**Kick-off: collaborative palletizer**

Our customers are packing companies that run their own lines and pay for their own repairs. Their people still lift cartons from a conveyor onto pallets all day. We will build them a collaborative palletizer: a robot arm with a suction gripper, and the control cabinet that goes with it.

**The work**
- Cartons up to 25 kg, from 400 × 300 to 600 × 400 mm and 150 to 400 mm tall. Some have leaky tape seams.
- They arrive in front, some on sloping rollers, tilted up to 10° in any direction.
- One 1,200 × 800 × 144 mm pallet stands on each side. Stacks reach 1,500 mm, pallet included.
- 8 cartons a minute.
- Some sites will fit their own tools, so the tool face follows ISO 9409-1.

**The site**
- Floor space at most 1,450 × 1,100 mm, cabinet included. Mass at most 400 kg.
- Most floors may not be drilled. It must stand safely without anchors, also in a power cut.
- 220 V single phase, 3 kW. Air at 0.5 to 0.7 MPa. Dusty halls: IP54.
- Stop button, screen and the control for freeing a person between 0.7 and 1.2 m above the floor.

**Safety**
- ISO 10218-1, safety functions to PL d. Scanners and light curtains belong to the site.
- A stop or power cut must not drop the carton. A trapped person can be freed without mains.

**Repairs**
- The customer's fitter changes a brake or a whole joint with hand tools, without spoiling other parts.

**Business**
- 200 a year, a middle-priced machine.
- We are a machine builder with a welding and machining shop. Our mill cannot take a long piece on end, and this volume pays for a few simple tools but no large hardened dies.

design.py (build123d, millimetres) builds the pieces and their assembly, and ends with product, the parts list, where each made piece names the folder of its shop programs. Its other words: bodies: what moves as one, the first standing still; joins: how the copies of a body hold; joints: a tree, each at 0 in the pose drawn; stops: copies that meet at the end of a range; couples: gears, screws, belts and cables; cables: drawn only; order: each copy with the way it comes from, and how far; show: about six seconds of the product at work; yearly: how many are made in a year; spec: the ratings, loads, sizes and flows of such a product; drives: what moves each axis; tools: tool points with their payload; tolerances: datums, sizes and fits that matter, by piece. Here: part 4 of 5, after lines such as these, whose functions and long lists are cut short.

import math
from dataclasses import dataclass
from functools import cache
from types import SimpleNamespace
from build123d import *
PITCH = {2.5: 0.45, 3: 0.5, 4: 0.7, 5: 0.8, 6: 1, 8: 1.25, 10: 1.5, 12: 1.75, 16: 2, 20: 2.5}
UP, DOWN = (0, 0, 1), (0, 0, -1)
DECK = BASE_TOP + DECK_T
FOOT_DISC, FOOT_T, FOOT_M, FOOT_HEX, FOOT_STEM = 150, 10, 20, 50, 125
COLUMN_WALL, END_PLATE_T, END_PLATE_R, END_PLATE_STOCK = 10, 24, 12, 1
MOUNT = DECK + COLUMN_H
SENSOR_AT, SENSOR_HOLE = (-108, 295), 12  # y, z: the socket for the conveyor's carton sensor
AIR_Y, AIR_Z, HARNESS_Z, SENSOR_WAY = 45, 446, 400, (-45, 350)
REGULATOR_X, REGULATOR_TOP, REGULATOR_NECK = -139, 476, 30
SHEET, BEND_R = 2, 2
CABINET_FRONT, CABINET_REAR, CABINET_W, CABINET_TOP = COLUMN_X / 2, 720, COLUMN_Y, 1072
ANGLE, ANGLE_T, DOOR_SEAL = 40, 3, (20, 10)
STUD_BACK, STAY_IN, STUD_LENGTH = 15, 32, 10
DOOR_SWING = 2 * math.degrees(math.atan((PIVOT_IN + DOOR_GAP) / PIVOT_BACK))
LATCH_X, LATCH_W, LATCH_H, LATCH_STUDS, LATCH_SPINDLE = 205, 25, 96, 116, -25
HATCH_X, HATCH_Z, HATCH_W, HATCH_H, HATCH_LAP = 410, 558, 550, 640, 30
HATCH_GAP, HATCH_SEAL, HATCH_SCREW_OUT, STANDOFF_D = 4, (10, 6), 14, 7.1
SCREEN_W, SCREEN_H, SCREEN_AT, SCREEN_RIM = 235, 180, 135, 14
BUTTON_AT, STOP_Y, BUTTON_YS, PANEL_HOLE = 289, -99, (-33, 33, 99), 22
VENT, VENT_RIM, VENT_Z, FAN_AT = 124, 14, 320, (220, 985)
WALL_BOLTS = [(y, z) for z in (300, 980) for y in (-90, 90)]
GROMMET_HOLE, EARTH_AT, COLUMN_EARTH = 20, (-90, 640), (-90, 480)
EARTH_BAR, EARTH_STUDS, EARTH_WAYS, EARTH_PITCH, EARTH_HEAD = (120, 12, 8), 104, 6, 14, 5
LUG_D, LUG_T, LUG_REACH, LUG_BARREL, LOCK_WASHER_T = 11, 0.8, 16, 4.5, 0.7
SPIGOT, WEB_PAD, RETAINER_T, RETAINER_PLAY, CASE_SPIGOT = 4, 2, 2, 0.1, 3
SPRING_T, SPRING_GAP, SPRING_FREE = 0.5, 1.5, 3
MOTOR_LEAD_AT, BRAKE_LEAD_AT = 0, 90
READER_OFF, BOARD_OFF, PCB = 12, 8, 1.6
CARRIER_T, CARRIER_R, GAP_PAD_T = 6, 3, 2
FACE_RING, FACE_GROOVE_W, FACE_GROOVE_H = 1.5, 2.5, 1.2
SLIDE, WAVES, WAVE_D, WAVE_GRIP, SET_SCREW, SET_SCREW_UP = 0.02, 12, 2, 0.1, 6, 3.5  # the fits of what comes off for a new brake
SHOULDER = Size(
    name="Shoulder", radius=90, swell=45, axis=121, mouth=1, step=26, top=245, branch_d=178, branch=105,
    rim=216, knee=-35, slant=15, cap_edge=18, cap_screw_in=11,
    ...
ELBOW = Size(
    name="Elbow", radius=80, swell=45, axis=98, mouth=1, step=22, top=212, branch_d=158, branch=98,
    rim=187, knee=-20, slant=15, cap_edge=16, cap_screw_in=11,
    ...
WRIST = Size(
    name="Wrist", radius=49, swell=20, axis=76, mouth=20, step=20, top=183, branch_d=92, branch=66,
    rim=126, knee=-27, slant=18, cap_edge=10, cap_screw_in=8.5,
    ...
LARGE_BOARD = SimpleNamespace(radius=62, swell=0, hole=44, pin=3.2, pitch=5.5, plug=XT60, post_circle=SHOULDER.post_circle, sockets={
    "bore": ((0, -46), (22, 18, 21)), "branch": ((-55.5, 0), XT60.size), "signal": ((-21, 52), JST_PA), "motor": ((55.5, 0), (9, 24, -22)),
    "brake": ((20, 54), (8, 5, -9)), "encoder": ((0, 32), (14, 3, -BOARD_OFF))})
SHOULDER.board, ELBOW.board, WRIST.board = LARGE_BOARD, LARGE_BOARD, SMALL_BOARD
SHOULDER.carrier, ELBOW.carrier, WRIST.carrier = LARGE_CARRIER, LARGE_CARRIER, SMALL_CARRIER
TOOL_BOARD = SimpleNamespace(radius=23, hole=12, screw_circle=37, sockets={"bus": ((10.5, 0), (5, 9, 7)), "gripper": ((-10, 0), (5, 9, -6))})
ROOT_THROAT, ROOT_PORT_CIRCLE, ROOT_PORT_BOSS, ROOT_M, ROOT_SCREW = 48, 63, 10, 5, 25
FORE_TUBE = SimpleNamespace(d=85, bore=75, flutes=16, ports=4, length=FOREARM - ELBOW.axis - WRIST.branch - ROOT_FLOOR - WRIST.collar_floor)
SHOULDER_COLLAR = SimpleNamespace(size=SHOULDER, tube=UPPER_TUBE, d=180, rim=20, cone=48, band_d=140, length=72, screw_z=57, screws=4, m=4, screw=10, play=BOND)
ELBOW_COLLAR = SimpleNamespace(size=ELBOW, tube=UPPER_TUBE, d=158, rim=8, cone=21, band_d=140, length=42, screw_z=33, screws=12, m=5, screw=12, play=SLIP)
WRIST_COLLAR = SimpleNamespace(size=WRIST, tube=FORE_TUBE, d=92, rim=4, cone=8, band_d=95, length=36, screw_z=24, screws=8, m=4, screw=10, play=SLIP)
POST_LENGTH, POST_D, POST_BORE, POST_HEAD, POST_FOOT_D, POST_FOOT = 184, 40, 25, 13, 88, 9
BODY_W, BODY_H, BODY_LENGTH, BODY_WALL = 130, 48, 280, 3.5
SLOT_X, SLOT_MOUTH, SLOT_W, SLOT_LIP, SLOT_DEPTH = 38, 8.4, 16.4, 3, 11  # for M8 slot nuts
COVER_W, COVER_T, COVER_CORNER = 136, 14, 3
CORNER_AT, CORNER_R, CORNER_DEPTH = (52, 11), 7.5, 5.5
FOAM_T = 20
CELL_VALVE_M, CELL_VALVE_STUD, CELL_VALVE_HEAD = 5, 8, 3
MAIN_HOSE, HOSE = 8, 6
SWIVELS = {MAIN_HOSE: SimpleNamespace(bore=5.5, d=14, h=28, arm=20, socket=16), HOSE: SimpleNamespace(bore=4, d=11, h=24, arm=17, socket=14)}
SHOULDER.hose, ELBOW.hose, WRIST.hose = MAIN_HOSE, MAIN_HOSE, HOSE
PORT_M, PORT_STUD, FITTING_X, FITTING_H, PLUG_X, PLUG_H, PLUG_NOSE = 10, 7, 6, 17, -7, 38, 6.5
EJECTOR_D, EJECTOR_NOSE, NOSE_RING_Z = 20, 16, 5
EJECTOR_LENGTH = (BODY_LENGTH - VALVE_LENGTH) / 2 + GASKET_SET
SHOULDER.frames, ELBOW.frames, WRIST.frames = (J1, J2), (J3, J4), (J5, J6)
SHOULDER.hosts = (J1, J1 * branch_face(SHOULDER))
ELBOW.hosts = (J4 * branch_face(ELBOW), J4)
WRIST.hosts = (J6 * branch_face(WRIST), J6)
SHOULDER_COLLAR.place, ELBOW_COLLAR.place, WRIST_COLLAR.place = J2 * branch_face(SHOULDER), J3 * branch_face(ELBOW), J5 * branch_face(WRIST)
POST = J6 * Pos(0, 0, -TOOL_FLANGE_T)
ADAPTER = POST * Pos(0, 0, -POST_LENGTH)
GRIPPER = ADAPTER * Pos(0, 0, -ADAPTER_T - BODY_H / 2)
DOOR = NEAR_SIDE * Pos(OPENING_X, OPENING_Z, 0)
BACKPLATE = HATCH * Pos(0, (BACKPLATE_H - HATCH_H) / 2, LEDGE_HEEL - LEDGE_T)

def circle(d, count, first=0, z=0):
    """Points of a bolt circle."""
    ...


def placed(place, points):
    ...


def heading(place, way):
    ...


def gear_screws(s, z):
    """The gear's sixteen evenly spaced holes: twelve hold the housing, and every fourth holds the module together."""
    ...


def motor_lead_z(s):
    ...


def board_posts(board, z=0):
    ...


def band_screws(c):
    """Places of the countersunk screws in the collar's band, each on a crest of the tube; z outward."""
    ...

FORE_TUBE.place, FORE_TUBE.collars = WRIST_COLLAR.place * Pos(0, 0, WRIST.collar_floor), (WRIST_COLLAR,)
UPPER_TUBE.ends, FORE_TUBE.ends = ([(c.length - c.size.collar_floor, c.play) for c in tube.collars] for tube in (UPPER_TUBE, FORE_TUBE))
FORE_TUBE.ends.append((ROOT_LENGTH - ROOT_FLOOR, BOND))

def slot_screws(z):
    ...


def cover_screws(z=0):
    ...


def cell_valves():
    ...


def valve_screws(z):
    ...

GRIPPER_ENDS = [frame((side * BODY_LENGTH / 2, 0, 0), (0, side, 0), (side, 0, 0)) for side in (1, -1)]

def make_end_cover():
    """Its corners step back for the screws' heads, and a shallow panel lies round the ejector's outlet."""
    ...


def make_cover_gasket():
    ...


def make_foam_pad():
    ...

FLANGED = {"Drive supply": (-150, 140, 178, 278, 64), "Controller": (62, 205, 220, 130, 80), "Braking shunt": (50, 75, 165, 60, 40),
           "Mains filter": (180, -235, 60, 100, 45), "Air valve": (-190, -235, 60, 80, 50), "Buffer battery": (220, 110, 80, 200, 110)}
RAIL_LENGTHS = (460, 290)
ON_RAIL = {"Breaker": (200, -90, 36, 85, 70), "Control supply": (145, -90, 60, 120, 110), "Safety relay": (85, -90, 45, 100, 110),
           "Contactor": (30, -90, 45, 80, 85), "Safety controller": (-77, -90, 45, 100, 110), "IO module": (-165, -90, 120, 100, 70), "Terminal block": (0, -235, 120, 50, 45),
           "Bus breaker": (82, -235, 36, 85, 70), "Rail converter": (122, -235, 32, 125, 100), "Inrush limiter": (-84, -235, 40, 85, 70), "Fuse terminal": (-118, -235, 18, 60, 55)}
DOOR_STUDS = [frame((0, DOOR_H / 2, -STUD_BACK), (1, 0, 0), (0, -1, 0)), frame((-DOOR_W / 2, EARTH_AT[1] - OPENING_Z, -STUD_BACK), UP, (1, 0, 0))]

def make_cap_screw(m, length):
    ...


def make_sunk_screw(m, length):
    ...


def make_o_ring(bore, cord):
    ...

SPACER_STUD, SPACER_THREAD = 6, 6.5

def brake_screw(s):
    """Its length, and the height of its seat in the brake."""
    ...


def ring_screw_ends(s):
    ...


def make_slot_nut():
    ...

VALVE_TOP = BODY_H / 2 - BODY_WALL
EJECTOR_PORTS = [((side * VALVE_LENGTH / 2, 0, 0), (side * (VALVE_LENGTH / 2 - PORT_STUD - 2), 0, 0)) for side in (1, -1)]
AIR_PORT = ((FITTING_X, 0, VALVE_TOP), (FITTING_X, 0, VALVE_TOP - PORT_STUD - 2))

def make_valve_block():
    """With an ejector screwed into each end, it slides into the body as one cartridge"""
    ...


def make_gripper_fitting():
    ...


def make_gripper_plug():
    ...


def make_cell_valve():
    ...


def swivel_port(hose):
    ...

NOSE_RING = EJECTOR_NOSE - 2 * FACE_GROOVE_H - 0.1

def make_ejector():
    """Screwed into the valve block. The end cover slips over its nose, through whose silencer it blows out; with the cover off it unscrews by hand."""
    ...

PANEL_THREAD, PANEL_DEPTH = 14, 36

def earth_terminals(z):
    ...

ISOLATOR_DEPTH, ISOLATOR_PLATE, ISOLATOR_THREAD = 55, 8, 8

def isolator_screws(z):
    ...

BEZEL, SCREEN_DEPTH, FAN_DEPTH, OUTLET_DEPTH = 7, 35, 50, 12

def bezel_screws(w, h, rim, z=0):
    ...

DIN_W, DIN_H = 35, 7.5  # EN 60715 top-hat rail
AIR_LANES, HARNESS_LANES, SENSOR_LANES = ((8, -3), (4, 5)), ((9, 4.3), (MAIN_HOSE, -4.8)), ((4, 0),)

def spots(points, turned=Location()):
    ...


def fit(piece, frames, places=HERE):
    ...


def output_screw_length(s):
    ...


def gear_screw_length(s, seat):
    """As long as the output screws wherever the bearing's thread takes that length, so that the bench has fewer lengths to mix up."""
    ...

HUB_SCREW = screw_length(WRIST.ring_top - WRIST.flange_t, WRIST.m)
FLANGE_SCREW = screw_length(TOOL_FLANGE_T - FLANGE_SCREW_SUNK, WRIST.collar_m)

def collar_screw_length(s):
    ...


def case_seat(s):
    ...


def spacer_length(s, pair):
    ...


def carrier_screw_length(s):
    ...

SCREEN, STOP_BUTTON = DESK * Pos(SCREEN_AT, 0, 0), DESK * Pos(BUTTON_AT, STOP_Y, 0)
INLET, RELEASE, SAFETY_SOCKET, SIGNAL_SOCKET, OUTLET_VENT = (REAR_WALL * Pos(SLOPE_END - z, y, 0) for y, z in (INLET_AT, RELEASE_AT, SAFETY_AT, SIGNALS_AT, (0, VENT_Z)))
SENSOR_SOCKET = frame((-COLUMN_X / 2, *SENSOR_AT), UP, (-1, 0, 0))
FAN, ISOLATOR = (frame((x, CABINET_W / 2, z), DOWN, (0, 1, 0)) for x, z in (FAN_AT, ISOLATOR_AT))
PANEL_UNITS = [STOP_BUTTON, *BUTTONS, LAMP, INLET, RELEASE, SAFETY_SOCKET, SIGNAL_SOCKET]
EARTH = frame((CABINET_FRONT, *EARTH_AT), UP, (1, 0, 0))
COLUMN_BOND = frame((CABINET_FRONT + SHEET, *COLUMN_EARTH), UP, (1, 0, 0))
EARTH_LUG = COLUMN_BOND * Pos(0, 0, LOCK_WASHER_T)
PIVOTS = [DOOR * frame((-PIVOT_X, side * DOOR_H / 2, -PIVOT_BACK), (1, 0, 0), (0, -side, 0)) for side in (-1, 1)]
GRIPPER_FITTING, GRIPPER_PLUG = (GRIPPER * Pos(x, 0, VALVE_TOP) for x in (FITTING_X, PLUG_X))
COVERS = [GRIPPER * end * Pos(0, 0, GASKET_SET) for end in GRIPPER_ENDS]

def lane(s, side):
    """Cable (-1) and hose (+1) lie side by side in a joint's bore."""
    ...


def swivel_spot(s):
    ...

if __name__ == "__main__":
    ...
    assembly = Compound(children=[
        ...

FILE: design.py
        *fit(make_slot_nut(), [GRIPPER], spots(slot_screws(BODY_H / 2 - SLOT_LIP))),  # Slot nut
        *fit(make_cap_screw(8, 20), [ADAPTER], spots(slot_screws(-8.3))),  # Slot screw
        GRIPPER * make_valve_block(),  # Valve block-1
        *fit(make_sunk_screw(4, 12), [GRIPPER], spots(valve_screws(BODY_H / 2 - 0.1))),  # Valve screw
        GRIPPER_FITTING * make_gripper_fitting(),  # Gripper fitting-1
        GRIPPER_PLUG * make_gripper_plug(),  # Gripper plug-1
        *fit(make_cell_valve(), [GRIPPER], spots(cell_valves())),  # Cell valve
        *fit(make_cover_gasket(), [GRIPPER], GRIPPER_ENDS),  # Cover gasket
        *fit(make_end_cover(), COVERS),  # End cover
        *fit(make_ejector(), COVERS),  # Ejector
        *fit(make_o_ring(NOSE_RING, FACE_RING), COVERS, [Pos(0, 0, NOSE_RING_Z)]),  # Ejector O-ring
        *fit(make_cap_screw(5, 20), COVERS, spots(cover_screws(COVER_T - CORNER_DEPTH))),  # Cover screw
        GRIPPER * Pos(0, 0, -BODY_H / 2 - FOAM_T) * make_foam_pad(),  # Foam pad-1
    ])


# ================================================================ the product: pieces
STEEL, ALLOY = "mild steel S235", "aluminium 6061-T6"
PALE, GREY, BLACK = "#dcdcdc paint", "#c6c6c6 paint", "#1e1e1e paint"
ANODISED_BLACK, ANODISED_CLEAR = "#1e1e1e anodised aluminium", "#cfcdcb anodised aluminium"
pieces = {}


def made(name, material, finish, folder=None):
    pieces[name] = {"folder": folder or name.lower().replace(" ", "_"), "material": material, "finish": finish}


def bought(name, what, finish=None, material=None, grams=None, **more):
    pieces[name] = {"bought": what, **{k: v for k, v in dict(finish=finish, material=material, grams=grams).items() if v}, **more}


def thread(male, d, start, end, pitch=None):
    return {"male": male, "d": d, "pitch": pitch or PITCH[d], "from": list(start), "to": list(end)}


def tapped(d, mouths, depth):
    """Threads along z from these mouths."""
    return [thread(False, d, p, (p[0], p[1], p[2] + depth)) for p in mouths]


def spacer(name, length):
    bought(name, f"hex spacer M3 x {length}, male-female", "brass", "brass", round(0.2 * length + 0.3, 1),
           threads=[thread(True, 3, (0, 0, 0), (0, 0, -SPACER_STUD)), *tapped(3, [(0, 0, length)], -SPACER_THREAD)])


for name in ("Front tube", "Side rail", "Cross tube", "Flare brace", "Tube cap", "Column pad", "Deck", "Foot sleeve", "Front block"):
    made(name, STEEL, BLACK)
for name in ("Column tube", "Column sole", "Column head", "Frame rail", "Frame jamb", "Backplate ledge", "Mounting plate"):
    made(name, STEEL, GREY)
for name in ("Cabinet tray", "Cabinet hood", "Door side", "Hatch side", "Door", "Service cover"):
    made(name, "steel DC01", GREY)
made("Regulator bracket", "structural steel S355", "white paint")
made("Backplate", STEEL, "zinc steel")
made("Arm foot", ALLOY, GREY)
for name in ("Shoulder collar", "Elbow collar", "Wrist collar", "Root collar"):
    made(name, ALLOY, ANODISED_BLACK)
for name in ("Upper arm tube", "Forearm tube"):
    made(name, "aluminium 6063-T6", ANODISED_BLACK)
for name in ("Tool flange", "Tool post", "Gripper adapter"):
    made(name, ALLOY, ANODISED_CLEAR)
made("Gripper body", "aluminium 6063-T6", "#9a9896 anodised aluminium")
made("End cover", ALLOY, "#2f7fc8 anodised aluminium")
made("Cover gasket", "rubber NBR", "black rubber")
made("Foam pad", "foam", "#3c3c3c foam")
made("Tool hub", "aluminium 7075-T6", ANODISED_CLEAR)
made("Tool board", "FR4", "green plastic")
made("Board insulator", "PET", "white plastic")

for name, what in {
    "Foot locknut": "ISO4032 M20", "Column bolt": "ISO4762 M12x50", "Bracket screw": "ISO4762 M5x10", "Hinge pin": "ISO2338 5x12",
    "Latch nut": "ISO4032 M4", "Floor bolt": "ISO7380 M5x8", "Wall bolt": "ISO4762 M8x12", "Earth stud": "STUD M6x20", "Earth nut": "ISO7040 M6", "Column earth screw": "ISO4762 M6x12",
    "Screen screw": "ISO7380 M4x6", "Vent screw": "ISO7380 M4x6", "Hatch standoff": "STANDOFF M5x6", "Hatch screw": "ISO7380 M5x8", "Isolator screw": "ISO7380 M4x16",
    "Backplate screw": "ISO7380 M5x10", "Rail screw": "ISO7380 M4x6", "Unit screw": "ISO7380 M4x6", "Mount dowel": "ISO2338 8x45", "Mount bolt": "ISO4762 M12x35",
    "Foot bolt": "ISO4762 M10x30", "Socket screw": "ISO4762 M3x10", "Tool board screw": "ISO4762 M2.5x6", "Tool dowel": "ISO2338 6x14", "Tool screw": "ISO4762 M6x25",
    "Adapter screw": "ISO4762 M6x20", "Slot screw": "ISO4762 M8x20", "Valve screw": "ISO10642 M4x12", "Tool hub screw": f"ISO4762 M3x{HUB_SCREW}",
    "Flange screw": f"ISO4762 M4x{FLANGE_SCREW}", "Door stud": f"STUD M4x{STUD_LENGTH}", "Door nut": "ISO4032 M4", "Stay stud": f"STUD M4x{STUD_LENGTH}", "Stay nut": "ISO4032 M4",
    "Cover stud": f"STUD M4x{STUD_LENGTH}", "Cover nut": "ISO4032 M4", "Root screw": f"ISO10642 M{ROOT_M}x{ROOT_SCREW}",
}.items():
    bought(name, what)
bought("Latch stud", "STUD M4x12", GREY)
bought("Cover screw", "ISO4762 M5x20", "blackened steel")
bought("Levelling foot", "bolt-down levelling foot M20, 150 swivel disc with non-slip pad, 20 kN", "chrome", "stainless steel", 1650, threads=[thread(True, FOOT_M, (0, 0, FOOT_HEX + 14), (0, 0, FOOT_STEM))])
bought("Foot pad", pieces["Levelling foot"]["bought"], "black rubber", "rubber NBR", 55)
bought("Regulator", "filter-regulator G3/8 with gauge, 0.05 to 0.85 MPa", "black plastic", "aluminium", 380, threads=[thread(True, REGULATOR_NECK, (0, 0, 0), (0, 0, 10), 1.5)])
bought("Filter bowl", pieces["Regulator"]["bought"], "white paint", "aluminium", 90)
bought("Regulator nut", "ring nut M30 x 1.5", "white plastic", "acetal", 5, threads=[thread(False, REGULATOR_NECK, (0, 0, 0), (0, 0, 7), 1.5)])
bought("Door seal", "self-adhesive hollow EPDM profile {} x {}".format(*DOOR_SEAL), "black rubber", "rubber EPDM", 170)
bought("Hatch seal", "self-adhesive closed-cell foam tape {} x {}".format(*HATCH_SEAL), "#202020 foam", "foam", 22)
bought("Hinge bush", "flanged plain bush 5 x 7", "black plastic", "PA6", 0.3)
bought("Latch", "flush quarter-turn cabinet latch", "black paint", "zinc", 160)
bought("Latch cam", pieces["Latch"]["bought"], "blackened steel", "steel", 60)
for name, lanes in {"Air grommet": AIR_LANES, "Harness grommet": HARNESS_LANES, "Sensor grommet": SENSOR_LANES}.items():
    bought(name, f"split strain-relief grommet for a {GROMMET_HOLE} hole, lanes of " + " and ".join(str(d) for d, _ in lanes), "black rubber", "rubber EPDM", 3)
bought("Earth lock washer", "serrated lock washer for M6, DIN 6798 A", "zinc steel", "spring steel", 0.4)
bought("Earth lug", "crimp ring terminal for M6 and 2.5 mm2, DIN 46234", "copper", "copper", 1.2)
bought("Earth bar", f"earth bar, {EARTH_WAYS} ways M5 with captive spring washers", "brass", "brass", 105)
bought("Sensor socket", f"M8 panel socket, 4 poles, with a ribbed push-in body for a {SENSOR_HOLE} hole", "black plastic", "PA6", 4)
PANEL_SCREW = [thread(True, PANEL_HOLE, (0, 0, 0), (0, 0, -PANEL_THREAD), 1.5)]
bought("Stop button", "emergency stop button 22 mm, 2 NC, 24 V", "#c8102e plastic", "PA6", 50, threads=PANEL_SCREW)
bought("Push button", "push button 22 mm, 1 NO, 24 V", "stainless steel", "stainless steel", 35, threads=PANEL_SCREW)
bought("Signal lamp", "LED signal lamp 22 mm, 24 V 1 W", "#b9b9bd plastic", "PC", 30, threads=PANEL_SCREW)
bought("Mains inlet", "locking mains inlet 250 V 20 A, L N PE", "#2050a0 plastic", "PA6", 40, threads=PANEL_SCREW)
bought("Isolator handle", "isolator handle, lockable, four-hole mounting", "#c8102e plastic", "PA6", 60)
bought("Isolator", "isolator switch, 2 poles, 250 V 25 A, with brass inserts", "dark grey plastic", "PA6", 130, threads=tapped(4, isolator_screws(-SHEET), -ISOLATOR_THREAD))
bought("Panel nut", "panel nut M22 x 1.5", "nickel", "brass", 9, threads=[thread(False, PANEL_HOLE, (0, 0, 0), (0, 0, 5), 1.5)])
bought("Touch screen", "touch panel 8 inch, 24 V 12 W, Ethernet, with brass inserts", "black plastic", "ABS", 950, threads=tapped(4, bezel_screws(SCREEN_H, SCREEN_W, SCREEN_RIM), BEZEL - 1))
bought("Filter fan", "filter fan 24 V 4 W, IP54, with brass inserts", "light grey plastic", "ABS", 250, threads=tapped(4, bezel_screws(VENT, VENT, VENT_RIM), BEZEL - 1))
bought("Outlet vent", "outlet filter, IP54, with brass inserts", "light grey plastic", "ABS", 90, threads=tapped(4, bezel_screws(VENT, VENT, VENT_RIM), BEZEL - 1))
bought("Long DIN rail", f"DIN rail 35 x 7.5 x {RAIL_LENGTHS[0]}", "zinc steel", "steel", 165)
bought("Short DIN rail", f"DIN rail 35 x 7.5 x {RAIL_LENGTHS[1]}", "zinc steel", "steel", 104)
bought("Drive supply", "power supply 220 V to 48 V 62 A, 3 kW", "aluminium", "aluminium", 4000)
bought("Controller", "robot controller 24 V 40 W, EtherCAT and CAN FD", "dark grey paint", "aluminium", 2400)
bought("Braking shunt", "shunt regulator 54 V with 300 W resistor and thermal cut-out", "aluminium", "aluminium", 750)
bought("Mains filter", "mains filter 250 V 20 A", "zinc steel", "steel", 450)
bought("Air valve", "shut-off solenoid valve 3/2, normally open, 24 V 2 W, with non-return valve and pressure switch", "light grey paint", "aluminium", 420)
bought("Breaker", "circuit breaker, 2 poles, C20", "white plastic", "PA6", 220)
bought("Control supply", "rail power supply 220 V to 24 V 10 A", "#3a5f9e plastic", "PC", 1000)
bought("Buffer battery", "DC UPS 24 V 10 A with sealed lead battery 3.4 Ah, fuse and cold-start input", "dark grey paint", "steel", 3800)
bought("Rail converter", "DC-DC converter 24 V to 48 V 2.5 A", "#3a5f9e plastic", "PC", 500)
bought("Safety controller", "robot safety controller 24 V 6 W, two channels, PL d category 3, 4 safe inputs, 2 safe outputs, CAN FD, EtherCAT", "yellow plastic", "PA6", 300)
bought("Safety socket", "M12 panel socket, 12 poles, for a 22 mm hole, with cap", "nickel", "brass", 35, threads=PANEL_SCREW)
bought("Line socket", "M12 panel socket, 17 poles, for a 22 mm hole, with cap", "nickel", "brass", 35, threads=PANEL_SCREW)
bought("Safety relay", "safety relay 24 V, two channels, PL d, four delayed contacts 6 A, feedback loop", "yellow plastic", "PA6", 300)
bought("Contactor", "DC contactor 80 A with mirror contact, coil 24 V", "dark grey plastic", "PA6", 480)
bought("Bus breaker", "DC circuit breaker, 2 poles, 60 V, C25", "white plastic", "PA6", 220)
bought("Inrush limiter", "inrush current limiter 48 V 63 A, for 10 mF", "#3a5f9e plastic", "PC", 240)
bought("Fuse terminal", "two fuse terminals 60 V DC, 2 A and 3 A", "#8a8f94 plastic", "PA6", 40)
bought("Release switch", "key switch 22 mm for brake release, spring return, 3 NO, 60 V 6 A", "dark grey plastic", "PA6", 70, threads=PANEL_SCREW)
bought("IO module", "EtherCAT I/O module 24 V, 16 in, 16 out", "light grey plastic", "PC", 300)
bought("Terminal block", "terminal block set 76 A: 48 V, 24 V, bus and earth", "#8a8f94 plastic", "PA6", 350)
bought("Service socket", "M12 service socket in a surface housing", "#b4b4b4 paint", "zinc", 70)
bought("Tool bus socket", "keyed socket and plug, 4 poles, 2 A", "white plastic", "PA6", 0.6)
bought("Tool gripper socket", "keyed socket and plug, 5 poles, 2 A", "white plastic", "PA6", 0.6)
bought("Slot nut", "slot nut M8", "zinc steel", "steel", 16, threads=tapped(8, [(0, 0, 0)], -7))
bought("Valve block", "valve block 24 V 2 x 2 W, suction normally open, blow-off normally shut, with vacuum switch, M8 socket and face seal", "black plastic", "PA6", 160,
       threads=tapped(4, valve_screws(VALVE_TOP), -10) + [thread(False, PORT_M, *port, 1) for port in (*EJECTOR_PORTS, AIR_PORT)])
bought("Large air swivel", f"rotary push-in elbow for {MAIN_HOSE} mm hose, full bore, 1 MPa", "nickel", "brass", 26)
bought("Reducing air swivel", f"rotary push-in elbow from {MAIN_HOSE} to {HOSE} mm hose, full bore, 1 MPa", "nickel", "brass", 23)
bought("Air swivel", f"rotary push-in elbow for {HOSE} mm hose, full bore, 1 MPa", "nickel", "brass", 14)
bought("Gripper fitting", f"push-in fitting M10 x 1 for {HOSE} mm hose, 1 MPa", "nickel", "brass", 10, threads=[thread(True, PORT_M, (0, 0, 0), (0, 0, -PORT_STUD), 1)])
bought("Gripper plug", "M8 push-in cable plug, keyed, 5 poles, 3 A", "black plastic", "PA6", 5)
bought("Cell valve", "vacuum flow valve M5 with ball and filter, shuts at 8 l/min", "aluminium", "aluminium", 1.5, threads=[thread(True, CELL_VALVE_M, (0, 0, 0), (0, 0, CELL_VALVE_STUD))])
bought("Ejector", "multistage vacuum ejector with silencer and non-return flaps, 0.35 MPa, 100 l/min, 0.8 bar of vacuum", "light grey plastic", "PA6", 40,
       threads=[thread(True, PORT_M, (0, 0, -EJECTOR_LENGTH), (0, 0, -EJECTOR_LENGTH - PORT_STUD), 1)])
bought("Ejector O-ring", f"ORING {NOSE_RING:g}x{FACE_RING:g}", material="rubber NBR")

# Catalogue figures: gear and output bearing in grams, motor, brake, what the gear bears (average and repeated peak, N m), and peak amperes of motor and bus.
# Each winding (kt, N m an ampere) reaches its axis's speed on 48 V; at 75 % in the gear its peak amperes give 864, 468 and 135 N m, which the drives limit to the gear's peak.
# The elbow's gear bears 281 N m on average, but its motor gives 270 steadily, and that is its rating.
CATALOGUE = {
    SHOULDER: SimpleNamespace(gear=(480, 850, 620, 1650, 1500), motor=(1300, 5, 1150, 330), kt=0.12, rpm=3300, brake=(6, 950, 70), bearings=("6909", "6809", "6706"), rated=586, peak=841, amps=60, bus=65),
    ELBOW: SimpleNamespace(gear=(290, 480, 350, 980, 840), motor=(750, 3, 560, 170), kt=0.13, rpm=3050, brake=(4, 520, 40), bearings=("6907", "6807", "6705"), rated=270, peak=459, amps=40, bus=65),
    WRIST: SimpleNamespace(gear=(80, 150, 90, 290, 200), motor=(270, 0.75, 170, 40), kt=0.1, rpm=3900, brake=(1, 170, 15), bearings=("6805", "6705", "6703"), rated=64, peak=113, amps=15, bus=30),
}
BASE_BRAKE = 2.5  # N m: the shoulder's brake with lighter springs. The base holds no weight; so it stops without throwing the carton, and 270 N at full reach push it aside
GEAR_PARTS = ("flexspline", "circular spline", "wave generator", "output bearing outer ring", "output bearing inner ring")

for s, listed in CATALOGUE.items():
    n = s.name + " "
    made(n + "housing", "aluminium A356", PALE)  # heat-treated to T6 before milling
    made(n + "cap", "PC-ABS", "#242424 plastic")
    made(n + "cap gasket", "foam", "#202020 foam")  # closed-cell EPDM
    made(n + "output flange", "aluminium 7075-T6", ANODISED_CLEAR)
    made(n + "output tube", "stainless steel 304", "stainless steel")
    made(n + "bearing plate", ALLOY, "aluminium")
    made(n + "retaining plate", "stainless steel 304", "stainless steel")
    made(n + "motor case", ALLOY, "aluminium")
    made(n + "carrier", ALLOY, "aluminium")
    made(n + "heat post", ALLOY, "aluminium")
    made(n + "rotor shaft", "alloy steel 42CrMo4", "steel")
    made(n + "drive board", "FR4", "green plastic", "large_drive_board" if s.board is LARGE_BOARD else "small_drive_board")
    for part, grams in zip(GEAR_PARTS, listed.gear):
        bought(n + part, f"strain wave reducer, hat type, size {s.gear}, {s.ratio}:1, with crossed roller bearing", "steel", "steel", grams)
    pieces[n + "output bearing inner ring"]["threads"] = tapped(s.m, sum(gear_screws(s, s.ring_top), []), 1 - s.ring_t)
    watts, torque, *grams = listed.motor
    bought(n + "stator", f"frameless servo motor {s.stator_d} mm, 48 V {watts} W, {torque} N m, {listed.kt} N m/A, to {listed.rpm} rpm", "copper", "steel", grams[0])
    bought(n + "magnet rotor", pieces[n + "stator"]["bought"], "blackened steel", "steel", grams[1])
    torque, *grams = listed.brake
    bought(n + "brake", f"power-off brake {torque} N m, 48 V", "blackened steel", "steel", grams[0], threads=tapped(3, board_posts(s, s.brake_top), -SPACER_STUD - 1))
    bought(n + "brake disc", pieces[n + "brake"]["bought"], "brass", "steel", grams[1])
    bought(n + "brake hub", f"splined brake hub, bore {s.hub_seat}", "steel", "steel")
    bought(n + "ring screw", f"ISO4026 M3x{SET_SCREW}")
    for place, number, sizes in zip(("front", "rear", "tube"), listed.bearings, (s.front, s.rear, s.tip)):
        for part in ("inner", "outer"):
            bought(f"{n}{place} bearing {part} ring", "ball bearing {}-2RS, {} x {} x {}".format(number, *sizes), "steel", "steel")
    bought(n + "wave spring", f"wave spring washer for a {s.rear[1]} bore, free height {SPRING_FREE}", "blackened steel", "spring steel", flexible=True)
    bought(n + "input seal", f"radial shaft seal {s.shaft_d} x {s.seal_d} x {s.seal_w}", "black rubber", "rubber NBR")
    bought(n + "tube seal", f"V-ring, form A, for a shaft of {s.tube_d}", "black rubber", "rubber NBR")
    bought(n + "wiper ring", f"self-lubricating polyurethane lip wiper, free bore {0.98 * s.wiper_root:.0f}, for a gland {s.wiper_root:g} x {s.nose_bore:g} x {s.wiper_w:g}", "black rubber", "TPU")
    bought(n + "gap pad", "insulating thermal gap pad {} x {} x {}, 5 W/mK".format(*s.carrier.pad, GAP_PAD_T), "#7f9cc0 rubber", "silicone")
    bought(n + "carrier screw", f"ISO4762 M{s.carrier.m}x{carrier_screw_length(s)}")
    bought(n + "grease O-ring", f"ORING {s.face_ring_d - FACE_RING:g}x{FACE_RING:g}", material="rubber NBR")
    bought(n + "motor encoder ring", f"magnetic encoder ring {s.track[1]} mm on a set-screw hub, 17 bit", "#5a4636 plastic", "aluminium", threads=[thread(False, 3, *ring_screw_ends(s))])
    bought(n + "output encoder ring", f"magnetic encoder ring {s.track[0]} mm on a hub with tolerance ring, absolute, 20 bit", "#5a4636 plastic", "aluminium")
    bought(n + "encoder reader", f"two-track encoder reader {s.post_circle + 8} mm, 3.3 V, one SPI port for each track", "#1d4f91 plastic", "FR4")
    bought(n + "bore socket", f"latching hybrid socket and angled plug with cable clamp, 2 x {listed.bus} A and 4 x 3 A", "yellow plastic", "PA6")
    bought(n + "branch socket", f"keyed power socket and plug {s.board.plug.name}", "yellow plastic", "PA6")
    bought(n + "signal socket", "latching socket and plug JST PA, 4 poles, 3 A", "white plastic", "PA6")
    bought(n + "motor socket", f"keyed socket and plug, 3 x {listed.amps} A", "yellow plastic", "PA6")
    bought(n + "brake socket", "keyed socket and plug, 2 poles, 3 A", "white plastic", "PA6")
    bought(n + "encoder socket", "board-to-board connector, 10 poles, 8 mm", "black plastic", "PA6")
    bought(n + "dowel", f"ISO2338 {s.dowel}x{2 * s.dowel}")
    bought(n + "output screw", f"ISO4762 M{s.m}x{output_screw_length(s)}")
    bought(n + "web screw", f"ISO4762 M{s.m}x{gear_screw_length(s, s.web_top)}")
    bought(n + "case screw", f"ISO4762 M{s.m}x{gear_screw_length(s, case_seat(s))}")
    bought(n + "brake screw", f"ISO4762 M{s.brake_m}x{brake_screw(s)[0]}")
    bought(n + "collar screw", f"ISO4762 M{s.collar_m}x{collar_screw_length(s)}")
    bought(n + "board screw", "ISO4762 M3x6")
    bought(n + "cap screw", "ISO4762 M3x8", "blackened steel")
    for part, length in (("reader", READER_OFF), ("board", BOARD_OFF), ("short cap", spacer_length(s, 0)), ("long cap", spacer_length(s, 1))):
        spacer(f"{n}{part} spacer", length)
for c in (SHOULDER_COLLAR, ELBOW_COLLAR, WRIST_COLLAR):
    bought(f"{c.size.name} band screw", f"ISO10642 M{c.m}x{c.screw}", "blackened steel")
for part in ("brake", "brake disc"):
    pieces["Base " + part] = {**pieces["Shoulder " + part], "bought": f"power-off brake {BASE_BRAKE} N m, 48 V"}

# ================================================================ the product: bodies, joints and joins
# The ranges are the arm's own; on this station the controller also keeps it out of cabinet, column and floor
# Speeds are each axis's top speed. A carton is carried level, at 1.5 m/s and 2 m/s2 at most, bends included, and the empty gripper moves at 4 m/s2: 6 s a carton, before the slow levelling of a tilted one and the motor rail's 50 A cap.
# The station stands free, so both safety channels work out the moment about each line between two feet, with every mass's inertia at its height above the floor,
# and hold it to two thirds of what the weight holds back; that slows the arm further near full stretch. About the nearest line, a side's, the weight holds back
# 670 N m against 310 with 25 kg 1 m out and 2 m high, and 420 against 190 at full reach. The base joint's bearing sees less than the 850 N m that it bears.
# Beyond 1.2 m the shoulder runs between its rated and peak torque for the seconds of placing. In a power cut at top speed the brakes can lift the far feet by
# some millimetres; each foot has a hole for an anchor where the site doesn't allow that.
AXES = [SimpleNamespace(name=name, size=size, copy=copy, frame=size.frames[copy - 1], on=on, moves=moves, range=span, speed=speed,
                        housed=moves if size is SHOULDER else on, output=on if size is SHOULDER else moves) for name, size, copy, on, moves, span, speed in (
    ("base", SHOULDER, 1, "station", "turret", [-360, 360], 120),
    ("shoulder", SHOULDER, 2, "turret", "upper arm", [-175, 175], 110),
    ("elbow", ELBOW, 1, "upper arm", "elbow link", [-250, 70], 150),
    ("forearm roll", ELBOW, 2, "elbow link", "forearm", [-360, 360], 150),
    ("wrist pitch", WRIST, 1, "forearm", "wrist link", [-360, 360], 180),
    ("flange", WRIST, 2, "wrist link", "hand", [-360, 360], 180))]
PER_JOINT = {"output screw": 12, "web screw": 12, "case screw": 4, "brake screw": 3, "reader spacer": 3, "board spacer": 3, "board screw": 3,
             "short cap spacer": 2, "long cap spacer": 2, "cap screw": 4, "heat post": 2, "carrier screw": 2}
SOCKETS = [f"{name} socket" for name in LARGE_BOARD.sockets]
OUTPUT_PARTS = ("output flange", "output tube", "flexspline", "output bearing outer ring", "output encoder ring", "tube bearing inner ring", "wiper ring", "grease O-ring", "tube seal",
                "output screw", "dowel")
# Pieces that only one joint has
OWN_PARTS = {"base": {"brake": "Base brake", "brake disc": "Base brake disc"}, "shoulder": {"brake": "Shoulder brake", "brake disc": "Shoulder brake disc"},
             "flange": {"output flange": "Tool hub", "output screw": "Tool hub screw"}}
ROTOR_PARTS = ("rotor shaft", "magnet rotor", "wave generator", "front bearing inner ring", "rear bearing inner ring", "brake hub", "brake disc", "motor encoder ring", "ring screw")
HOUSED_PARTS = ("housing", "cap", "cap gasket", "bearing plate", "retaining plate", "motor case", "drive board", "circular spline", "output bearing inner ring", "input seal",
                "front bearing outer ring", "rear bearing outer ring", "tube bearing outer ring", "wave spring", "stator", "brake", "encoder reader", "carrier", "gap pad",
                *SOCKETS, *list(PER_JOINT)[1:])


def each(name, count, first=1):
    return [f"{name}-{k}" for k in range(first, first + count)]


def of(axis, *parts):
    """The copies of these pieces that belong to one joint."""
    copies = []
    for part in parts:
        count, own = PER_JOINT.get(part, 1), OWN_PARTS.get(axis.name, {}).get(part)
        copies += each(own, count) if own else each(f"{axis.size.name} {part}", count, 1 + count * (axis.copy - 1))
    return copies


def swivel(axis):
    return [*each("Large air swivel", 3), "Reducing air swivel-1", *each("Air swivel", 2)][AXES.index(axis)]


def collar_parts(c):
    """The collar, its dowel, its own screws and those of its band."""
    n = c.size.name
    return [f"{n} collar-1"], [f"{n} dowel-3"], each(f"{n} collar screw", c.size.collar_n), each(f"{n} band screw", c.screws)


bodies = {
    "station": [], "turret": [], "elbow link": [], "wrist link": [],
    "upper arm": sum((*collar_parts(SHOULDER_COLLAR), *collar_parts(ELBOW_COLLAR)), ["Upper arm tube-1"]),
    "forearm": sum(collar_parts(WRIST_COLLAR), ["Forearm tube-1", "Root collar-1", *each("Root screw", FORE_TUBE.ports)]),
    "hand": [copy for name, count in {"Tool flange": 1, "Tool board": 1, "Tool bus socket": 1, "Tool gripper socket": 1, "Tool board screw": 4, "Tool dowel": 1, "Tool post": 1,
                                      "Tool screw": 4, "Gripper adapter": 1, "Adapter screw": 4, "Gripper body": 1, "Slot nut": 4, "Slot screw": 4, "Valve block": 1,
                                      "Valve screw": 2, "Cover gasket": 2, "End cover": 2, "Ejector": 2, "Cover screw": 8, "Foam pad": 1, "Flange screw": 8,
                                      "Board insulator": 1, "Gripper fitting": 1, "Gripper plug": 1, "Ejector O-ring": 2, "Cell valve": len(cell_valves())}.items() for copy in each(name, count)],
    "door": ["Door-1", "Latch-1", *each("Hinge bush", 2), *each("Latch stud", 2), *each("Latch nut", 2), *each("Door stud", 2), *each("Door nut", 2)],
    "latch cam": ["Latch cam-1"],
}
joints, couples, drives, joins = [], [], [], []


def join(kind, first, *others):
    joins.extend([first, other, kind] for other in others)


# Every screw of arm and tool goes in with threadlocker, and the faces between gear, bearing plate, motor case and web get flange sealant; neither is listed
for axis, host in zip(AXES, ("Arm foot-1", "Shoulder housing-1", "Elbow housing-2", "Root collar-1", "Wrist housing-2", "Tool flange-1")):
    s, line, rotor = axis.size, {"type": "hinge", "at": tuple(axis.frame.position), "axis": heading(axis.frame, UP)}, axis.name + " rotor"
    bodies[axis.output] += of(axis, *OUTPUT_PARTS)
    bodies[axis.housed] += [*of(axis, *HOUSED_PARTS), swivel(axis)]
    bodies[rotor] = of(axis, *ROTOR_PARTS)
    joints += [{"name": axis.name, "on": axis.on, "moves": axis.moves, "range": axis.range, **line}, {"name": rotor, "on": axis.housed, "moves": rotor, **line}]
    couples.append({"follows": rotor, "drive": axis.name, "ratio": s.ratio if axis.housed == axis.moves else -s.ratio, "between": of(axis, "wave generator", "flexspline"), "unit": True})
    drives.append({"joint": axis.name, "by": of(axis, "stator", "magnet rotor"), "rated": CATALOGUE[s].rated, "peak": CATALOGUE[s].peak, "speed": axis.speed, "brake": True})
    join("press", host, *of(axis, "dowel"))
    join("press", *of(axis, "rotor shaft", "wave generator", "front bearing inner ring", "rear bearing inner ring", "brake hub"))
    join("press", *of(axis, "bearing plate", "input seal"))
    join("press", *of(axis, "output tube", "output flange", "tube seal", "output encoder ring"))
    join("glue", *of(axis, "rotor shaft", "magnet rotor"))
    join("glue", *of(axis, "carrier", "gap pad", "tube bearing outer ring"))
    join("glue", *of(axis, "motor case", "stator"))
    join("solder", *of(axis, "drive board", *SOCKETS))
joints += [
    {"name": "door", "type": "hinge", "on": "station", "moves": "door", "at": tuple(PIVOTS[0].position), "axis": DOWN, "range": [0, round(DOOR_SWING, 1)],
     "after": {"latch": 90}, "holds_by": ["Latch cam-1", "Frame jamb-1"]},
    {"name": "latch", "type": "hinge", "on": "door", "moves": "latch cam", "at": placed(DOOR, [(LATCH_X, LATCH_SPINDLE, 0)])[0], "axis": (0, -1, 0), "range": [0, 90],
     "holds_by": ["Latch-1", "Latch cam-1"]},
]
# MIG welds on base and column; the cabinet's seams are TIG welded tight from end to end, and dressed
join("weld", "Front tube-1", *each("Side rail", 2), *each("Flare brace", 2), *each("Tube cap", 2), *each("Foot sleeve", 2), *each("Front block", 2), "Deck-1")
for k in (1, 2):
    join("weld", f"Side rail-{k}", *each("Cross tube", 3), f"Flare brace-{k}", f"Tube cap-{k + 2}", f"Foot sleeve-{k + 2}", "Column pad-1", "Deck-1")
    join("weld", f"Frame rail-{k}", *each("Frame jamb", 2))
    join("press", f"Frame rail-{k}", f"Hinge pin-{k}")
join("weld", "Column pad-1", *each("Cross tube", 2))
join("weld", "Column tube-1", "Column sole-1", "Column head-1")
join("weld", "Door side-1", "Cabinet tray-1", "Cabinet hood-1", *each("Frame rail", 2), *each("Frame jamb", 2))
join("weld", "Hatch side-1", "Cabinet tray-1", "Cabinet hood-1", *each("Backplate ledge", 2))
join("weld", "Cabinet tray-1", "Cabinet hood-1")
join("glue", "Door seal-1", *each("Frame rail", 2), *each("Frame jamb", 2))
join("glue", "Service cover-1", "Hatch seal-1")
join("press", "Door-1", *each("Hinge bush", 2), *each("Latch stud", 2), *each("Door stud", 2))
join("press", "Frame rail-2", "Stay stud-1")
join("press", "Hatch side-1", *each("Hatch standoff", 8))
join("press", "Service cover-1", "Cover stud-1")
join("press", "Cabinet tray-1", *each("Earth stud", 2))
join("press", "Column tube-1", "Sensor socket-1")
GROMMETS = ["Air grommet-1", "Harness grommet-1", "Sensor grommet-1"]
join("snap", "Cabinet tray-1", *GROMMETS)
RAIL_UNITS = ["Breaker-1", "Control supply-1", "Safety relay-1", "Safety controller-1", "IO module-1", *each("Contactor", 2)]
join("snap", "Long DIN rail-1", *RAIL_UNITS)
LOW_UNITS = ["Terminal block-1", "Bus breaker-1", "Rail converter-1", "Inrush limiter-1", "Fuse terminal-1"]
join("snap", "Short DIN rail-1", *LOW_UNITS)
join("press", "Mounting plate-1", *each("Mount dowel", 2))
for name, copy in (("Shoulder", 2), ("Elbow", 1), ("Wrist", 1)):
    join("press", f"{name} housing-{copy}", f"{name} dowel-3")
join("glue", "Upper arm tube-1", "Shoulder collar-1")
join("glue", "Forearm tube-1", "Root collar-1")
join("press", "Tool flange-1", "Tool dowel-1")
join("solder", "Tool board-1", "Tool bus socket-1", "Tool gripper socket-1")
join("glue", "Gripper body-1", "Foam pad-1")
join("press", "Valve block-1", "Gripper plug-1")


# ================================================================ the product: order of assembly
def put(copies, way=None, travel=0, place=Location()):
    copies = [copies] if isinstance(copies, str) else copies
    return {"put": copies, "from": heading(place, way), "travel": travel} if way else {"put": copies}


def group(name, *steps):
    return {"group": name, "steps": list(steps)}


def module_groups(axis):
    """What is built on the bench for one joint."""
    s, n = axis.size, axis.name
    down_on, up_on = (lambda *parts, way=way: put(of(axis, *parts), way, s.top, axis.frame) for way in (UP, DOWN))
    lower = lambda name: put(f"@{n} {name}", UP, s.top, axis.frame)
    return [
        group(f"{n} output", put(of(axis, "output flange")), down_on("output tube"), down_on("tube seal"), down_on("grease O-ring"), down_on("wiper ring")),
        group(f"{n} bearing plate", put(of(axis, "bearing plate")), up_on("input seal"), down_on("front bearing inner ring", "front bearing outer ring")),
        group(f"{n} shaft", put(of(axis, "rotor shaft")), down_on("magnet rotor"), down_on("rear bearing inner ring", "rear bearing outer ring")),
        group(f"{n} case", put(of(axis, "motor case")), up_on("stator")),
        group(f"{n} module", put(of(axis, *GEAR_PARTS)), lower("bearing plate"), down_on("retaining plate"), lower("shaft"), down_on("wave spring"), lower("case"),
              down_on("case screw"), down_on("brake hub"), down_on("brake", "brake disc"), down_on("brake screw")),
        group(f"{n} carrier", put(of(axis, "carrier")), up_on("tube bearing inner ring", "tube bearing outer ring")),
        group(f"{n} drive", put(of(axis, "drive board")), down_on(SOCKETS[0]), up_on(*SOCKETS[1:])),
    ]


def joint_steps(axis):
    """Builds a joint on the face that it drives; everything comes from the cap's end. For a new brake all above it comes off again, unharmed and with hand tools."""
    def from_cap(*steps):
        return [put(f"@{axis.name} {step[1:]}" if step[0] == "@" else of(axis, step), UP, axis.size.top, axis.frame) for step in steps]

    return [*from_cap("dowel", "@output", "@module", "output screw", "housing", "web screw", "motor encoder ring"), put(of(axis, "ring screw"), (1, 0, 0), 20, axis.frame),
            *from_cap("output encoder ring", "reader spacer", "encoder reader", "board spacer", "heat post", "@carrier", "carrier screw", "gap pad", "@drive", "board screw"),
            put(swivel(axis), UP, 50, axis.frame), *from_cap("short cap spacer", "long cap spacer", "cap gasket", "cap", "cap screw")]


def collar_steps(c):
    collar, dowel, screws, _ = collar_parts(c)
    return [put(copies, UP, c.length + 30, c.place) for copies in (dowel, collar, screws)]


def band_steps(c):
    return [put(screw, UP, 15, c.place * place) for screw, place in zip(collar_parts(c)[-1], band_screws(c))]


def through_hatch(copies, place, *moves):
    """Inside the cabinet: these moves from its place, then to the middle of the service opening and out."""
    moves = [Vector(heading(place, move)) for move in moves]
    free = place.position + sum(moves, Vector())
    return {**put(copies), "path": [*map(tuple, moves), (HATCH_X - free.X, 0, HATCH_Z - free.Z), (0, CABINET_W + 100, 0)]}


def panel_steps(unit, fixings, place, depth, past_frame=0):
    return [put(unit, UP, 60, place), through_hatch(fixings, place, (0, 0, -depth - 6), *[(0, past_frame, 0)] * bool(past_frame))]


FRONT, REAR, NEAR, FAR = (-1, 0, 0), (1, 0, 0), (0, -1, 0), (0, 1, 0)
order = [
    group("base", put("Front tube-1"), put(each("Side rail", 2), REAR, 50), put(each("Cross tube", 3), UP, 110), put(each("Flare brace", 2), UP, 110),
          put("Tube cap-1", NEAR, 20), put("Tube cap-2", FAR, 20), put(each("Tube cap", 2, 3), REAR, 20), put(each("Foot sleeve", 4), DOWN, 50),
          put(each("Front block", 2), FRONT, 30), put("Column pad-1", UP, 50), put("Deck-1", UP, 30)),
    group("column", put("Column tube-1"), put("Column sole-1", DOWN, 40), put("Column head-1", UP, 40), put("Sensor socket-1", FRONT, 25)),
    group("hatch side", put("Hatch side-1"), put(each("Backplate ledge", 2), NEAR, 30), put(each("Hatch standoff", 8), NEAR, 10)),
    group("tray", put("Cabinet tray-1"), put(each("Earth stud", 2), FRONT, 25)),
    group("cabinet", put("Door side-1"), put(each("Frame rail", 2), FAR, 40), put(each("Frame jamb", 2), FAR, 40), put("Stay stud-1", FAR, 15), put("@tray", FAR, 60),
          put("Cabinet hood-1", FAR, 310), put("@hatch side", FAR, 30), *(through_hatch(copies, EARTH, (0, 0, 30)) for copies in ("Earth bar-1", each("Earth nut", 2))),
          put(GROMMETS, REAR, 15), put("Stay nut-1", NEAR, 40), put("Door seal-1", NEAR, 40)),
    group("door", put("Door-1"), put(each("Latch stud", 2), NEAR, 15), put("Hinge bush-1", DOWN, 10), put("Hinge bush-2", UP, 10),
          *(put(f"Door {part}-{k}", way, 15, DOOR * place) for k, place in enumerate(DOOR_STUDS, 1) for part, way in (("stud", DOWN), ("nut", UP)))),
    group("service cover", put("Service cover-1"), put("Cover stud-1", FAR, 15), put("Cover nut-1", NEAR, 15), put("Hatch seal-1", NEAR, 15)),
    group("electrics", put("Backplate-1"),
          put(["Long DIN rail-1", "Short DIN rail-1"], NEAR, 15), put(each("Rail screw", 4), NEAR, 15), put([f"{name}-1" for name in FLANGED], NEAR, 20),
          put(each("Unit screw", 4 * len(FLANGED)), NEAR, 100), put([*RAIL_UNITS, *LOW_UNITS], NEAR, 20)),
    *(group(f"foot {k}", put([f"Levelling foot-{k}", f"Foot pad-{k}"]), put(f"Foot locknut-{k}", UP, 60)) for k in range(1, 5)),
    group("arm foot", put("Mounting plate-1"), put(each("Mount dowel", 2), UP, 50), put("Arm foot-1", UP, 20), put(each("Foot bolt", 8), DOWN, 45),
          put("Service socket-1", REAR, 20), put(each("Socket screw", 2), REAR, 35)),
    *(step for axis in AXES for step in module_groups(axis)),
    group("tool board", put("Tool board-1"), put("Tool bus socket-1", UP, 15), put("Tool gripper socket-1", DOWN, 15)),
    group("tool flange", put("Tool flange-1"), put("Tool dowel-1", DOWN, 15), *(put(copies, UP, 25) for copies in ("Board insulator-1", "@tool board", each("Tool board screw", 4), of(AXES[5], "dowel")))),
    group("forearm tube", put("Forearm tube-1"), put("Root collar-1", REAR, 60), put(each("Root screw", FORE_TUBE.ports), REAR, 40)),
    group("forearm", put("@flange output"), *joint_steps(AXES[5])[2:], *joint_steps(AXES[4]),
          *collar_steps(WRIST_COLLAR), put("@forearm tube", REAR, 50), *band_steps(WRIST_COLLAR), *joint_steps(AXES[3]), *joint_steps(AXES[2]),
          *collar_steps(ELBOW_COLLAR)),
    group("cartridge", put("Valve block-1"), *(put(f"{part}-{k}", UP, 20, COVERS[k - 1]) for k in (1, 2) for part in ("Ejector", "Ejector O-ring"))),
    group("gripper", put("Gripper body-1"), put(each("Cell valve", len(cell_valves())), DOWN, 15), put("@cartridge", NEAR, BODY_LENGTH + 2 * COVER_T), put(each("Valve screw", 2), UP, 15),
          put("Gripper fitting-1", UP, 15), put("Gripper plug-1", UP, 15), put(each("Slot nut", 4), NEAR, BODY_LENGTH),
          *(put(copies, UP, 40, COVERS[k - 1]) for k in (1, 2) for copies in (f"Cover gasket-{k}", f"End cover-{k}", each("Cover screw", 4, 4 * k - 3))), put("Foam pad-1", DOWN, 20)),
    put("@base"), *(put(f"@foot {k}", DOWN, 50) for k in range(1, 5)), put("@column", UP, 50), put(each("Column bolt", 8), DOWN, 60),
    put("@cabinet", REAR, 50), through_hatch(each("Floor bolt", 4), Pos(HATCH_X, 0, DECK), (0, 0, 30)),
    *(through_hatch(each("Wall bolt", 2, k + 1), Pos(CABINET_FRONT, *WALL_BOLTS[k]), (40, 0, 0)) for k in (0, 2)),
    *(through_hatch(f"{name}-1", COLUMN_BOND, (0, 0, 30)) for name in ("Earth lock washer", "Earth lug", "Column earth screw")),
    *panel_steps("Touch screen-1", each("Screen screw", 4), SCREEN, SCREEN_DEPTH, 12), *panel_steps("Filter fan-1", each("Vent screw", 4), FAN, FAN_DEPTH),
    *panel_steps("Outlet vent-1", each("Vent screw", 4, 5), OUTLET_VENT, OUTLET_DEPTH),
    *(step for k, (unit, place) in enumerate(zip(["Stop button-1", *each("Push button", 3), "Signal lamp-1", "Mains inlet-1", "Release switch-1", "Safety socket-1", "Line socket-1"], PANEL_UNITS))
      for step in panel_steps(unit, f"Panel nut-{k + 1}", place, PANEL_DEPTH, 12)),
    *panel_steps("Isolator handle-1", "Isolator-1", ISOLATOR, PANEL_THREAD), put(each("Isolator screw", 4), FAR, 40),
    put("@door", NEAR, 40), *(through_hatch(f"Hinge pin-{k + 1}", Pos(pivot.position), heading(pivot, (0, 0, -15)), (0, 80, 0)) for k, pivot in enumerate(PIVOTS)),
    put(["Latch-1", "Latch cam-1"], FAR, 60), put(each("Latch nut", 2), FAR, 40),
    put("@electrics", FAR, 150), put(each("Backplate screw", 6), FAR, 40), put("@service cover", FAR, 20), put(each("Hatch screw", 8), FAR, 15),
    put("Regulator bracket-1", FRONT, 20), put(each("Bracket screw", 2), FRONT, 70), put(["Regulator-1", "Filter bowl-1"], DOWN, 50), put("Regulator nut-1", UP, 45),
    put("@arm foot", UP, 30), put(each("Mount bolt", 4), UP, 50), *joint_steps(AXES[0]), *joint_steps(AXES[1]), *collar_steps(SHOULDER_COLLAR),
    put("Upper arm tube-1", UP, 80), *band_steps(SHOULDER_COLLAR), put("@forearm", UP, 50), *band_steps(ELBOW_COLLAR),
    put("@tool flange", DOWN, 20), put(each("Flange screw", 8), DOWN, 35),
    put("Tool post-1", DOWN, 20), put(each("Tool screw", 4), DOWN, POST_LENGTH + 20), put("Gripper adapter-1", DOWN, 20), put(each("Adapter screw", 4), DOWN, 30),
    # Hose and lead are drawn out of the post and plugged in while the gripper is held 40 below the adapter
    put("@gripper", DOWN, 40), *({**put(each("Slot screw", 2, first)), "path": [(0, 0, 35), heading(ADAPTER, (side * BODY_LENGTH, 0, 0))]} for first, side in ((1, -1), (3, 1))),
]

BEND = 3.4  # bend radius, in cable diameters
HOSE_FINISH = "#2a8fd8 plastic"


def bent(body, place, points, d):
    """Points and directions along a run of straights with round bends."""
    points = [Vector(p) for p in placed(place, points)]
    ways = [(b - a).normalized() for a, b in zip(points, points[1:])]
    run = [(points[0], ways[0])]
    for corner, come, go in zip(points[1:-1], ways, ways[1:]):
        leg = BEND * d * math.tan(math.radians(come.get_angle(go)) / 2)
        run += [(corner - come * leg, come), (corner + go * leg, go)]
    run.append((points[-1], ways[-1]))
    return [[body, tuple(p), tuple(way)] for k, (p, way) in enumerate(run) if k == 0 or (p - run[k - 1][0]).length > 1]


def through(body, place, point, way):
    return [[body, placed(place, [point])[0], heading(place, way)]]


def back(run):
    return [[body, p, tuple(-v for v in way)] for body, p, way in run[::-1]]


def bore_entry(axis, side):
    s = axis.size
    return through(axis.output, s.hosts[axis.copy - 1], (0, lane(s, side), s.tube_z), UP)


def round_axis(body, place, r, rows):
    """Points of a coil that runs clockwise about z, from rows of (angle, z, degrees of fall)."""
    turned = lambda angle, z, fall: place * Rot(0, 0, angle) * Pos(r, 0, z) * Rot(fall, 0, 0)
    return [point for row in rows for point in through(body, turned(*row), (0, 0, 0), (0, -1, 0))]


def to_bore_socket(axis, d):
    """Straight up through tube, carrier and board, and over into the angled plug."""
    s = axis.size
    (_, end), (_, h, tall) = s.board.sockets["bore"]
    y, z = lane(s, -1), s.board_z + PCB + tall - d / 2 - 0.5
    return bore_entry(axis, -1) + bent(axis.housed, axis.frame, [(0, y, z - BEND * d), (0, y, z), (0, end + h / 2, z)], d)

def loop_level(s, d):
    return max(s.axis, s.web_top + s.m + d / 2 + 1)


def from_branch_socket(axis, d):
    """Once round the motor and out along the branch. The loop takes the next joint's twist, and lets the board be lifted clear of the rim to be plugged in."""
    s, (x, _), (_, _, tall) = axis.size, *axis.size.board.sockets["branch"]
    top, level = s.board_z + tall, loop_level(s, d)
    rows = [(160, (top + level) / 2, 50), (125, level + (top - level) / 8, 25), *((angle, level, 0) for angle in (85, 45, 0, -45, -90, -125))]
    return (through(axis.housed, axis.frame, (x, 0, top), DOWN) + round_axis(axis.housed, axis.frame, (s.case_d + d) / 2 + 1, rows)
            + through(axis.housed, axis.frame, (-s.branch, lane(s, -1), (2 * s.axis + level) / 3), (-1, 0, 0)))


def signal_tail(axis):
    """The bus pair and the logic and brake cores leave the harness's sleeve at the branch plug, for a plug of their own."""
    s, ((x, y), (_, _, tall)), ((end, _), (_, _, deep)) = axis.size, *(axis.size.board.sockets[name] for name in ("signal", "branch"))
    first, low = math.degrees(math.atan2(y, x)), s.board_z + deep - 12
    sweep = [circle(-2 * end, 1, first + (180 - first) * k / 3, low)[0] for k in (1, 2, 3)]
    return cable(3, "black rubber", bent(axis.housed, axis.frame, [(x, y, s.board_z + tall), (x, y, low), *sweep, (end, 0, s.board_z + deep)], 3))


def hose_to_swivel(axis):
    """Up the bore. This length turns with the joint's output, so it is never twisted."""
    return bore_entry(axis, 1) + through(axis.housed, axis.frame * swivel_spot(axis.size), (0, 0, 0), UP)


def hose_from_swivel(axis):
    """Over the drive board, down beside the motor and out along the branch; in the wrist it first clears the web."""
    s = axis.size
    _, y, top = (swivel_spot(s) * Pos(0, 0, swivel_port(s.hose))).position
    x, level = -s.board.radius - 3 - s.hose / 2, max(s.axis, s.web_top + WEB_PAD + HOSE / 2)
    return bent(axis.housed, axis.frame, [(-SWIVELS[s.hose].arm, y, top), (x, y, top), (x, y, level), (x - BEND * s.hose, y, level)], s.hose)


def post_coil(angle):
    """Two slack turns in the tool post, which pull out by 40."""
    fall, quarter = math.degrees(math.atan2(POST_COIL_PITCH, 2 * math.pi * POST_COIL)), POST_COIL_PITCH / 4
    return round_axis("hand", POST, POST_COIL, [(angle - 90 * k, -POST_HEAD - quarter * k, fall) for k in range(9)])


def joint_leads(axis):
    """Their plugs are reached from the swell, where the rim is low."""
    s, d = axis.size, axis.size.lead
    (x, _), (_, _, tall) = s.board.sockets["motor"]
    start, rise, end = (s.stator_d / 2 - 2.5, 0, motor_lead_z(s)), (s.stator_d / 2 + BEND * d - 2.5, 0, motor_lead_z(s) + BEND * d), (x, 0, s.board_z + tall)
    motor = [point for at, way in ((start, (1, 0, 0)), (rise, UP), (end, tuple((Vector(end) - Vector(rise)).normalized()))) for point in through(axis.housed, axis.frame, at, way)]
    (x, y), (_, _, tall) = s.board.sockets["brake"]
    z = s.case_top + s.brake_t / 2
    return [cable(d, "#d06a1e rubber", motor),
            cable(2, "white rubber", bent(axis.housed, axis.frame, [*circle(s.case_d - 2, 1, BRAKE_LEAD_AT, z), (x, y, z), (x, y, s.board_z + tall)], 2))]


def cable(d, finish, run):
    return {"d": d, "finish": finish, "through": run}


def terminal(name, along=0, upper=False):
    """A terminal or port on the front of a unit on the backplate."""
    x, y, _, h, depth = {**FLANGED, **ON_RAIL}[name]
    inset, z = (7, DIN_H + depth - 15) if name in ON_RAIL else (6, depth) if upper else (12, depth + 6)
    return placed(BACKPLATE, [(x + along, y + (1 if upper else -1) * (h / 2 - inset), z)])[0], NEAR


def rear_of(place, depth, x=0):
    return placed(place, [(x, 0, -depth)])[0], heading(place, DOWN)


def wire(d, finish, start, end, layer):
    """Between two terminals in the cabinet, square, in a plane at y = layer."""
    room, halves = 2.1 * BEND * d, []
    for point, way in (start, end):
        out = Vector(point) + Vector(way) * (room if way[1] > -0.9 else 0)
        halves.append([Vector(point), *[out] * (way[1] > -0.9), *[Vector(out.X, layer, out.Z)] * (abs(out.Y - layer) > room or way[1] < -0.9)])
    a, b = halves[0][-1], halves[1][-1]
    knee = [Vector(b.X, layer, a.Z)] * (min(abs(a.X - b.X), abs(a.Z - b.Z)) > room and a.Y == b.Y)
    return cable(d, finish, bent("station", Location(), [tuple(p) for p in (*halves[0], *knee, *halves[1][::-1])], d))


J_BASE, J_SHOULDER, J_ELBOW, J_ROLL, J_PITCH, J_FLANGE = AXES
MAINS, DC, RETURN, SIGNAL, EARTH_WIRE, NET = "dark grey rubber", "#b02020 rubber", "#203080 rubber", "#8c8c8c rubber", "#7ab020 rubber", "#6a4a9a rubber"
harness_start, air_start, air_end = terminal("Terminal block", -45)[0], terminal("Air valve", 14, True)[0], terminal("Air valve", -14, True)[0]
harness, arm_air = (bent("station", Location(), [start, (start[0], y, start[2]), (start[0], y, HARNESS_Z), (x, y, HARNESS_Z), (x, y, MOUNT)], d)
                    for start, x, (d, y) in zip((harness_start, air_start), (5, -5), HARNESS_LANES))
AIR_LINE_Z, SERVICE_LEAD_Z = (AIR_Z + place for _, place in AIR_LANES)
stay_stud, door_earth = (DOOR * place for place in DOOR_STUDS)
column_pe, cover_pe, panel_pe, _, door_pe, supply_pe = ((point, REAR) for point in placed(EARTH, earth_terminals(SHEET + EARTH_BAR[2] + EARTH_HEAD)))
sensor_start, sensor_end = rear_of(SENSOR_SOCKET, COLUMN_WALL + 8)[0], terminal("IO module", -45)[0]
(bus_x, _), (_, _, bus_tall) = TOOL_BOARD.sockets["bus"]
(out_x, _), (_, _, out_tall) = TOOL_BOARD.sockets["gripper"]
TOOL_COIL, POST_COIL, POST_COIL_PITCH = 13, 9, 66

# Rails: 220 V 16 A from the inlet through isolator, breaker and filter to both supplies. The supply's earth has a terminal of its own on the earth bar, and so has each lead
#   to door, service cover, column, and the terminals with the arm.
#   Motors, 48 V, 25 A steady and 50 A for seconds, where the controller caps them: from the drive supply through the C25 bus breaker, contactors 1 and 2 and the inrush limiter to the terminals, with the
#   braking shunt across them, and on from drive to drive: 2 x 4 mm2 to J4, 2 x 2.5 mm2 to the 15 A fuse on J5's drive and 2 x 1.5 mm2 to J6.
#   24 V, 8 of 10 A: from the control supply through the buffer battery to controller, screen, I/O, safety controller, safety relay, rail converter, air valve and fan.
#   Logic, 48 V 0.6 A: from the rail converter through the 2 A fuse to every drive and the tool board. It stays on in a stop; each drive stores its count of turns when it fails.
#   Brakes, 48 V 1.6 A: from the rail converter through the 3 A fuse and two contacts of the safety relay; no motor can feed it. Each of these two rails has a core of 0.5 mm2.
#   The I/O switches air valve and lamp, reads the pressure switch and the carton sensor, and takes the pallet sensors and the conveyor's interlock from the line socket.
#   The filter fan's 50 m3/h keep the cabinet within 15 K of the hall when the drive supply loses its most, 240 W.
# The arm's harness is loose fine-stranded FEP cores in a braided sleeve, which twist where a jacketed cable would not.
# It carries a screened CAN FD pair too
# Each drive board feeds its motor (three cores of 4, 2.5 or 0.75 mm2) and its brake (two cores). Its two microcontrollers each read one encoder ring and the motor's current,
#   and each sends its own numbered, checksummed telegram to the safety controller; either alone turns the bridge off and closes the brake, also when the motor rail fails.
# The tool board hangs on J6's drive, makes 24 V for the gripper's two valves and reads its vacuum switch.
# Safety, ISO 10218-1, PL d: the safety controller watches speed, contact force and the limits of carrying in both channels. The safety socket takes two channels each for a
#   protective stop (light curtain, gate), for reduced speed (scanner) and for an outside stop button; with nothing plugged in, the tool is held to 250 mm/s.
#   Its two outputs lie in series with the stop button's two channels on the safety relay, which tells the controller to brake and then drops the brake rail and both
#   contactors, whose mirror contacts it watches. The air valve and the suction valve are open without power, so the load stays on the gripper while the site's air lasts.
# A clamp of 80 V across each brake's coil closes it in about 30 ms: the loaded arm sinks some 10 mm at full reach in a power cut.
# To free a person, the key on the rear wall under the screen is held. It starts the buffer battery if the mains or the isolator is off (20 minutes), and bridges the relay's
#   brake contacts, with the motors off. The drive that is chosen on the screen opens its brake in pulses of 30 ms, so the arm is moved in steps and cannot fall.
cables = [
    wire(8, MAINS, rear_of(INLET, PANEL_DEPTH), rear_of(ISOLATOR, ISOLATOR_DEPTH, 10), -70),
    wire(8, MAINS, terminal("Breaker", upper=True), rear_of(ISOLATOR, ISOLATOR_DEPTH, -10), -58),
    wire(8, MAINS, terminal("Breaker"), terminal("Mains filter", 14), -20),
    wire(8, MAINS, terminal("Mains filter", -14), terminal("Drive supply", -60), -46),
    wire(5, MAINS, terminal("Mains filter"), terminal("Control supply"), -8),
    wire(3, EARTH_WIRE, rear_of(INLET, PANEL_DEPTH, 6), supply_pe, -90),
    wire(3, EARTH_WIRE, panel_pe, terminal("Terminal block", -50, True), -90),
    cable(3, EARTH_WIRE, bent("station", Location(), [*placed(EARTH_LUG, [(LUG_REACH + up, 0, LUG_BARREL / 2) for up in (0, 25)]),
                                                      *(Vector(column_pe[0]) + (35, 0, up) for up in (-40, 0)), column_pe[0]], 3)),
    cable(3, EARTH_WIRE, through("door", door_earth, (0, 0, STUD_LENGTH), UP) + through("station", EARTH, (-50, 24, 90), (0, -1, 0)) + [["station", door_pe[0], FRONT]]),
